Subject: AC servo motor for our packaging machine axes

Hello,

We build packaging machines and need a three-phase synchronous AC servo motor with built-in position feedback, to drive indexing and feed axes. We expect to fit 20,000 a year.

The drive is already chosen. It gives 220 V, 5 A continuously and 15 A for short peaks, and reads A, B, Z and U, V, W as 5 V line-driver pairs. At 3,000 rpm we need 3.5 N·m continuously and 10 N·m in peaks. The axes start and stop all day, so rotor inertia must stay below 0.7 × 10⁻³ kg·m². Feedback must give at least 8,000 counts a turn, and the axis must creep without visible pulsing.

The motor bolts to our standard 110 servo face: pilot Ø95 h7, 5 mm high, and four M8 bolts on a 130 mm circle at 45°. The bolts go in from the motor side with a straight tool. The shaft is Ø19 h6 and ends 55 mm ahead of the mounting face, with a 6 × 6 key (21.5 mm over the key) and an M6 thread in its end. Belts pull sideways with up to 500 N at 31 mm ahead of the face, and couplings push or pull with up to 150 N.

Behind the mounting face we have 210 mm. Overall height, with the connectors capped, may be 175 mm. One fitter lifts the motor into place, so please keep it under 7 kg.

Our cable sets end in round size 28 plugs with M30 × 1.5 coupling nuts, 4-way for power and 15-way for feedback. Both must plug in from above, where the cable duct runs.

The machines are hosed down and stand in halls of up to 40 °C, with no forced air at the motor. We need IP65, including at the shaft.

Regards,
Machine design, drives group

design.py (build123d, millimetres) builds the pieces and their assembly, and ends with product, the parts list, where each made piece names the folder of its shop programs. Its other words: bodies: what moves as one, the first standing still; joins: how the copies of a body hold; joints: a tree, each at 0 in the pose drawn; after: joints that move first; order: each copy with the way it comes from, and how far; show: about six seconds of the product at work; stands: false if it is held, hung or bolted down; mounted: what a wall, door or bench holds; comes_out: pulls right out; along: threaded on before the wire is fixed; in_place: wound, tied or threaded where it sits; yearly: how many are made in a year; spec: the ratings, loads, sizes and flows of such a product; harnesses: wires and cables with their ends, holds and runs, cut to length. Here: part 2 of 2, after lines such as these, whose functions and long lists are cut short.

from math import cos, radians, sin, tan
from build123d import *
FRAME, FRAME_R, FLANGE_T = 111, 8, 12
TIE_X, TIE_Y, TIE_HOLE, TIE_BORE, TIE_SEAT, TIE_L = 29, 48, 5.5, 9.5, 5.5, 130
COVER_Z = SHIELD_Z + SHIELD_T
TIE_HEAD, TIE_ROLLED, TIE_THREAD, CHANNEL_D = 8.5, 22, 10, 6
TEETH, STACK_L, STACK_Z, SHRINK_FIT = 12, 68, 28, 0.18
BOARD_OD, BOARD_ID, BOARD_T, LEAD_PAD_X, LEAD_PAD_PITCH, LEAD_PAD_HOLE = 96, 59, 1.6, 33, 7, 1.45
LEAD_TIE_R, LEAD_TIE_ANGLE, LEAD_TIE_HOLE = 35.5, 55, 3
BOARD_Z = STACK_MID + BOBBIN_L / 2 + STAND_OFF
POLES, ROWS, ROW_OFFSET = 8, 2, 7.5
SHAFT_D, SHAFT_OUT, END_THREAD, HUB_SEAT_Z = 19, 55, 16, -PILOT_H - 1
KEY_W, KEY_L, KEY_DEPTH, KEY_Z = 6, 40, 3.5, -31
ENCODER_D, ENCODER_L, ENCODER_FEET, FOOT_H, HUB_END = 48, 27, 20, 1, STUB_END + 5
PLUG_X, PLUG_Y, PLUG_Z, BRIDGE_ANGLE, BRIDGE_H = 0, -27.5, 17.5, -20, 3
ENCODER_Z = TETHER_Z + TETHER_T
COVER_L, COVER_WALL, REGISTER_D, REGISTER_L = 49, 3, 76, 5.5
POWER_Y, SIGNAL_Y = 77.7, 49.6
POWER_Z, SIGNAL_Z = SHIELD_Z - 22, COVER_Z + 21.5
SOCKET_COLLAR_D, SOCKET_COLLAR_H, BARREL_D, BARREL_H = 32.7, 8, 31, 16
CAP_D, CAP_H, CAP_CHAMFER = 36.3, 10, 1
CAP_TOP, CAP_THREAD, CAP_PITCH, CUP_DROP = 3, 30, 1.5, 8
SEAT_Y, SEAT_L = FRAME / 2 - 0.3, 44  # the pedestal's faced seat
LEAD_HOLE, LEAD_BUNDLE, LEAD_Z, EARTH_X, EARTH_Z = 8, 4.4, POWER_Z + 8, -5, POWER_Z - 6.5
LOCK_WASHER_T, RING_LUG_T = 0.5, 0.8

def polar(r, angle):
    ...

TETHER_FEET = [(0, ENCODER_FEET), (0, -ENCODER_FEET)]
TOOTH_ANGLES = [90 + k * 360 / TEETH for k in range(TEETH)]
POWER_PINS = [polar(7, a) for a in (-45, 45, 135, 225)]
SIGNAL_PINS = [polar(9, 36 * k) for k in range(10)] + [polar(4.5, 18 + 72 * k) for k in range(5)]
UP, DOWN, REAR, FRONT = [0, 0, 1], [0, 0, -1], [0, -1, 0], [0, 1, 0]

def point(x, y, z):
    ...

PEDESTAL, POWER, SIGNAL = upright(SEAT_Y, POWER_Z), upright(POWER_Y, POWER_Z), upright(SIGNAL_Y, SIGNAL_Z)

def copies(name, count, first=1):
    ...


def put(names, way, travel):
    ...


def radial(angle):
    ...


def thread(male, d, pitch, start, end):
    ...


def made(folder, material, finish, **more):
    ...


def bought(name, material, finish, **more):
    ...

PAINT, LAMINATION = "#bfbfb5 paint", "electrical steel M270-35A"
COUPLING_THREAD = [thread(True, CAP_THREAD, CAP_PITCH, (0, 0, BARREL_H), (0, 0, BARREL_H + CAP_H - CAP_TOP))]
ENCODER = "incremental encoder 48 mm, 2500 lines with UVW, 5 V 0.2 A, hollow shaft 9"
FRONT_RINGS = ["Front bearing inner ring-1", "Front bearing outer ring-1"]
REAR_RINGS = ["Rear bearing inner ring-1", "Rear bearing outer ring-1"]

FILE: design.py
POLE_NUMBERS = range(1, TEETH + 1)
MAGNETS = copies("Magnet", ROWS * POLES)
SIGNALS = [("CASE", "clear"), ("+5V", "red"), ("0V", "black"), ("A+", "green"), ("B+", "grey"), ("Z+", "yellow"), ("A-", "green-black"), ("B-", "grey-black"),
           ("Z-", "yellow-black"), ("HU+", "brown"), ("HV+", "blue"), ("HW+", "white"), ("HU-", "brown-black"), ("HV-", "blue-black"), ("HW-", "white-black")]


def solder_cups(name, place, pins):
    cup = lambda x, y: list((place * Pos(x, y, -CUP_DROP)).position)
    return {"on": name, "by": "solder", "at": cup(0, 0), "out": DOWN, "pins": {str(k): cup(*p) for k, p in enumerate(pins, 1)}}


product = {
    "name": "110 mm frame AC servo motor",
    "yearly": 20000,
    "pieces": {
        "Housing": made("housing", "aluminium 6063-T6", PAINT),
        "Front flange": made("front_flange", "aluminium A356", PAINT),
        "Rear shield": made("rear_shield", "aluminium A380", PAINT),
        "Encoder cover": made("encoder_cover", "aluminium A380", PAINT),
        "Pedestal": made("pedestal", "aluminium A380", PAINT),
        "Nameplate": made("nameplate", "polyester film", "silver plastic"),
        "Stator yoke": made("stator_yoke", LAMINATION, "steel"),
        "Stator tooth": made("stator_tooth", LAMINATION, "steel"),
        "Bobbin": made("bobbin", "PA6-GF30 V0", "white plastic"),
        "Coil": made("coil", "copper winding", "copper"),
        "Phase separator": made("phase_separator", "aramid paper", "#e8dfc0 plastic"),
        "Connection board": made("connection_board", "FR4", "green plastic"),
        "Shaft": made("shaft", "steel C45", "steel"),
        "Rotor core": made("rotor_core", LAMINATION, "steel"),
        "Bearing retainer": made("bearing_retainer", "structural steel S355", "zinc steel"),
        "Rotor band": made("rotor_band", "insulation winding", "#c8b060 plastic"),  # glass tape in resin
        "Encoder tether": made("encoder_tether", "stainless spring steel 301", "stainless steel", flexible=True),
        "Tie screw": made("tie_screw", "bolt steel 23MnB4", "zinc steel", threads=[thread(True, 5, 0.8, (0, 0, TIE_ROLLED - TIE_L), (0, 0, -TIE_L))]),
        "Gasket": made("gasket", "rubber NBR", "black rubber"),
        "Cap": bought("screw cap for a size 28 receptacle", "PA6", "#bfbfb5 plastic", threads=[thread(False, CAP_THREAD, CAP_PITCH, (0, 0, 0), (0, 0, CAP_H - CAP_TOP))]),
        "Magnet": bought("arc segment magnet N45SH 34 x 20 x 3.5, nickel plated", "magnet NdFeB", "nickel"),
        "Terminal pin": bought("bobbin terminal pin 1.2 x 10, tinned", "brass C260", "tin"),
        # Both bearings are 2RS C3, greased for life; balls and seals count as part of the outer ring
        "Front bearing inner ring": {"bought": "BEARING 6205"},
        "Front bearing outer ring": {"bought": "BEARING 6205"},
        "Rear bearing inner ring": {"bought": "BEARING 6203"},
        "Rear bearing outer ring": {"bought": "BEARING 6203"},
        "Shaft circlip": bought("circlip DIN 471 25 x 1.2", "spring steel", "blackened steel", flexible=True),
        "Wave spring": bought("nested wave spring washer 32 x 39, three turns of 0.35, free height 4, 270 N at 3", "spring steel", "blackened steel", flexible=True),
        "Shaft seal": bought("radial shaft seal DIN 3760 AS 24 x 40 x 7", "rubber NBR", "black rubber"),
        "Body O-ring": {"bought": "ORING 99x1.5", "material": "rubber NBR"},
        "Cover O-ring": {"bought": "ORING 73x1.5", "material": "rubber NBR"},
        "Bearing O-ring": {"bought": "ORING 40x1.5", "material": "rubber NBR"},
        "Pedestal O-ring": {"bought": "ORING 34x1.5", "material": "rubber NBR"},
        "Grommet": bought("grommet for an 8 hole in a 5.5 wall", "rubber NBR", "black rubber"),
        "Key": bought("parallel key DIN 6885 A 6 x 6 x 40", "steel C45", "steel"),
        "Encoder body": bought(ENCODER, "aluminium 6061-T6", "black plastic", grams=100, threads=[thread(False, 3, 0.5, (x, y, 0), (x, y, 8)) for x, y in TETHER_FEET]),
        "Encoder hub": bought(ENCODER, "brass C360", "brass", grams=20),
        "Power receptacle": bought("circular flange receptacle size 28, 4 pins, 500 V 25 A", "zinc", "nickel", grams=70, threads=COUPLING_THREAD),
        "Feedback receptacle": bought("circular flange receptacle size 28, 15 pins, 5 A", "zinc", "nickel", grams=70, threads=COUPLING_THREAD),
        "Hub plug": bought("push-in hole plug 20", "PA6", "black plastic"),
        "Hub screw": {"bought": "ISO4762 M4x12"},
        "Retainer screw": {"bought": "ISO7045 M3x10"},
        "Stator dowel": {"bought": "ISO2338 4x6"},
        "Tether screw": {"bought": "ISO7045 M3x6"},
        "Cover screw": {"bought": "ISO7045 M2x12"},
        "Earth screw": {"bought": "ISO7045 M4x8"},
        "Earth lock washer": bought("serrated lock washer DIN 6798 A 4.3", "spring steel", "zinc steel"),
        "Pedestal screw": {"bought": "ISO4762 M4x12"},
        "Receptacle screw": bought("pan head screw JIS B 1111 M4 x 8", "stainless steel 304", "stainless steel", threads=[thread(True, 4, 0.7, (0, 0, 0), (0, 0, -8))]),
    },
    "bodies": {
        "frame": ["Housing-1"],
        "rotor": ["Shaft-1", "Key-1", *copies("Rotor core", ROWS), *MAGNETS, *copies("Rotor band", ROWS), FRONT_RINGS[0], REAR_RINGS[0], "Shaft circlip-1", "Encoder hub-1", "Hub screw-1"],
        "power cap": ["Cap-1"],
        "feedback cap": ["Cap-2"],
    },
    # Tie (3 N m), retainer (1 N m), hub, tether, cover and receptacle screws take a low-strength locking compound, so that they can be undone
    "joins": [
        ["Stator yoke-1", "Housing-1", "press"],  # dropped onto the shoulder with the housing at 180 C, and shrunk
        ["Stator dowel-1", "Housing-1", "press"],  # wet with sealant
        *[[f"Stator tooth-{k}", "Stator yoke-1", "glue"] for k in POLE_NUMBERS],  # epoxy in the dovetails, cured on an expanding mandrel that sets the bore
        # The wired stator is dipped in varnish and baked, which bonds these
        *[[f"Bobbin-{k}", other, "glue"] for k in POLE_NUMBERS for other in (f"Coil-{k}", f"Stator tooth-{k}", f"Phase separator-{k}")],
        *[[other, pin, how] for k in POLE_NUMBERS for pin in copies("Terminal pin", 2, 2 * k - 1)
          for other, how in ((f"Bobbin-{k}", "overmould"), (f"Coil-{k}", "solder"), ("Connection board-1", "solder"))],
        *[[core, "Shaft-1", "press"] for core in copies("Rotor core", ROWS)],
        *[[name, f"{other}-{k // POLES + 1}", "glue"] for k, name in enumerate(MAGNETS) for other in ("Rotor core", "Rotor band")],
        [FRONT_RINGS[0], "Shaft-1", "press"], [REAR_RINGS[0], "Shaft-1", "press"],
        [FRONT_RINGS[1], "Front flange-1", "press"],  # a transition fit; the retainer holds the ring when it is warm
        ["Key-1", "Shaft-1", "press"], ["Shaft seal-1", "Front flange-1", "press"], ["Hub plug-1", "Encoder body-1", "press"],
        ["Shaft circlip-1", "Shaft-1", "snap"], ["Nameplate-1", "Housing-1", "glue"],
    ],
    "joints": [
        {"name": "shaft", "type": "hinge", "on": "frame", "moves": "rotor", "at": point(0, 0, 0), "axis": FRONT},
        *[{"name": name, "type": "screw", "on": "frame", "moves": name, "at": list(place.position), "axis": UP, "pitch": CAP_PITCH, "range": [0, 2160], "comes_out": True}
          for name, place in (("power cap", POWER), ("feedback cap", SIGNAL))],
    ],
    "order": [
        {"put": ["Housing-1"]},
        # Each bobbin is moulded round its two pins
        *[{"group": f"pole {k}", "steps": [{"put": copies("Terminal pin", 2, 2 * k - 1)}, put(f"Bobbin-{k}", FRONT, 10), {"put": [f"Coil-{k}"], "in_place": "wound"},
                                           put(f"Stator tooth-{k}", radial(a + 180), 20)]} for k, a in zip(POLE_NUMBERS, TOOTH_ANGLES)],
        {"group": "stator", "steps": [{"put": ["Stator yoke-1"]}, *[put(f"@pole {k}", REAR, 95) for k in POLE_NUMBERS],
                                      put(copies("Phase separator", TEETH), FRONT, 90), put("Connection board-1", REAR, 10)]},
        put("@stator", FRONT, 105), put("Stator dowel-1", UP, 10), put("Grommet-1", UP, 10), put("Earth lock washer-1", UP, 10), put("Earth screw-1", UP, 10),
        {"group": "rotor", "steps": [
            {"put": ["Shaft-1"]}, put("Rotor core-1", REAR, 140), put("Rotor core-2", REAR, 105),
            *[put(name, radial(k // POLES * ROW_OFFSET + k * 360 / POLES), 10) for k, name in enumerate(MAGNETS)],
            *[{"put": [name], "in_place": "wound"} for name in copies("Rotor band", ROWS)], put(REAR_RINGS, REAR, 45)]},
        # A sleeve through the seal bore backs the inner ring while the rotor is pressed in
        {"group": "drive end", "steps": [
            {"put": ["Front flange-1"]}, put(FRONT_RINGS, REAR, 25), put("Bearing retainer-1", REAR, 10), put(copies("Retainer screw", 3), REAR, 15),
            put("Body O-ring-1", REAR, 15), put("@rotor", REAR, 85), put("Shaft circlip-1", FRONT, 65), put("Shaft seal-1", FRONT, 65)]},
        put("@drive end", FRONT, 155),
        {"group": "shield", "steps": [{"put": ["Rear shield-1"]}, put("Wave spring-1", FRONT, 20), put("Bearing O-ring-1", FRONT, 12),
                                      put("Body O-ring-2", FRONT, 10), put("Cover O-ring-1", REAR, 10)]},
        put("@shield", REAR, 45), put(copies("Tie screw", 4), FRONT, 135),
        {"group": "encoder", "steps": [{"put": ["Encoder body-1", "Encoder hub-1"]}, put("Encoder tether-1", FRONT, 10), put(copies("Tether screw", 2), FRONT, 10)]},
        # Direct current locks the rotor while the hub is turned to zero and screwed tight; the tether's slots trim the rest
        put("@encoder", REAR, 25), put(copies("Tether screw", 2, 3), REAR, 35), put("Hub screw-1", REAR, 25), put("Hub plug-1", REAR, 10),
        {"group": "cover", "steps": [{"put": ["Encoder cover-1"]}, put("Gasket-2", UP, 10), put("Feedback receptacle-1", UP, 20), put(copies("Receptacle screw", 4, 5), UP, 35)]},
        put("@cover", REAR, 45), put(copies("Cover screw", 4), REAR, 60),
        {"group": "pedestal", "steps": [{"put": ["Pedestal-1"]}, put("Pedestal O-ring-1", DOWN, 5)]},
        put("@pedestal", UP, 15), put(copies("Earth lock washer", 2, 2), UP, 25), put(copies("Pedestal screw", 2), UP, 30),
        put("Gasket-1", UP, 10), put("Power receptacle-1", UP, 20), put(copies("Receptacle screw", 4), UP, 35),
        put(copies("Cap", 2), UP, 12), put("Key-1", UP, 10), put("Nameplate-1", UP, 5),
    ],
    # Each solder cup has a shrink sleeve
    "harnesses": [
        # The phase leads are soldered and tied to the board before the stator is varnished, and only threaded at this step
        {"name": "Power", "after": "Earth screw-1",
         "ends": {"stator": {"board": "Connection board-1", "ref": "J1", "out": REAR},
                  "socket": solder_cups("Power receptacle-1", POWER, POWER_PINS),
                  "earth": {"on": "Earth screw-1", "by": "ring M4", "at": point(EARTH_X, SEAT_Y + LOCK_WASHER_T, EARTH_Z), "out": [1, 0, 0], "row": UP}},
         "holds": {"tie": {"tie": "Connection board-1", "at": point(*polar(BOARD_ID / 2 + 2.2, LEAD_TIE_ANGLE), BOARD_Z + BOARD_T + 2.3), "along": radial(LEAD_TIE_ANGLE + 90)},
                   "grommet": {"by": "Grommet-1", "at": point(0, SEAT_Y - 2.7, LEAD_Z), "along": UP}},
         "runs": [["stator", 38, "tie"], {"via": ["tie", 35, "grommet"], "cover": "sleeve"},
                  ["grommet", 55, point(-8, SEAT_Y + 12, POWER_Z + 8), point(-11, SEAT_Y + 12, POWER_Z - 3), point(-2, SEAT_Y + 7, POWER_Z - 5), "socket"],
                  ["earth", 60, point(11, SEAT_Y + 11, POWER_Z - 5), point(9, SEAT_Y + 11, POWER_Z + 8), "socket"]],
         "wires": [["PE", "socket.1", "earth.1", "AWG18 PTFE green-yellow"],
                   *[[net, f"socket.{k + 1}", f"stator.{k}", f"AWG18 PTFE {colour}", 5] for k, (net, colour) in enumerate(zip("UVW", ("red", "white", "black")), 1)]]},
        # Twisted pairs in a sleeve, screened by the earthed cover; soldered on the bench, then plugged and tied while the cover is held off
        {"name": "Feedback", "after": "Hub plug-1",
         "ends": {"encoder": {"on": "Encoder body-1", "by": "DF11 2x8", "at": point(PLUG_X, PLUG_Y, ENCODER_Z + PLUG_Z), "out": [1, 0, 0], "row": REAR},
                  "socket": solder_cups("Feedback receptacle-1", SIGNAL, SIGNAL_PINS)},
         "holds": {"tie": {"tie": "Encoder body-1", "at": point(*polar(ENCODER_D / 2 + BRIDGE_H + 2.3, BRIDGE_ANGLE), ENCODER_Z + PLUG_Z), "along": radial(BRIDGE_ANGLE + 90)}},
         "runs": [["encoder", 32, "tie"], {"via": ["tie", 85, point(27, 8, COVER_Z + 36), point(12, 24, COVER_Z + 40), point(0, 29, COVER_Z + 30), "socket"], "cover": "sleeve"}],
         "wires": [[net, f"encoder.{k}", f"socket.{k}", f"AWG28 {colour}", 0.2 if k in (2, 3) else 0.02] for k, (net, colour) in enumerate(SIGNALS, 1)]},
    ],
    "show": [{"move": {"shaft": 1080}, "seconds": 2.5}, {"move": {"shaft": 990}, "seconds": 0.8}, {"move": {"shaft": 900}, "seconds": 0.8}, {"move": {"shaft": 0}, "seconds": 2}],
    "stands": False,
    "mounted": ["Front flange-1"],
    # Fed by a separate servo drive, which carries the fuses and the overload protection
    "spec": {"size": [FRAME, SHAFT_OUT + COVER_Z + COVER_L, FRAME / 2 + POWER_Y + BARREL_H + CAP_H], "grams": 6200, "volts": 220, "watts": 1200, "ip": 65,
             "mates": [["Front flange-1", "servo 110"], ["Front flange-1", "PCD 130"], ["Shaft-1", "keyed shaft 19"]],
             "loads": [{"joint": "shaft", "newton_metres": 12}, {"on": "Shaft-1", "newtons": 600, "way": DOWN, "at": point(0, 0, KEY_Z)},
                       {"on": "Shaft-1", "newtons": 180, "way": REAR, "at": point(0, 0, -SHAFT_OUT)}]},
}
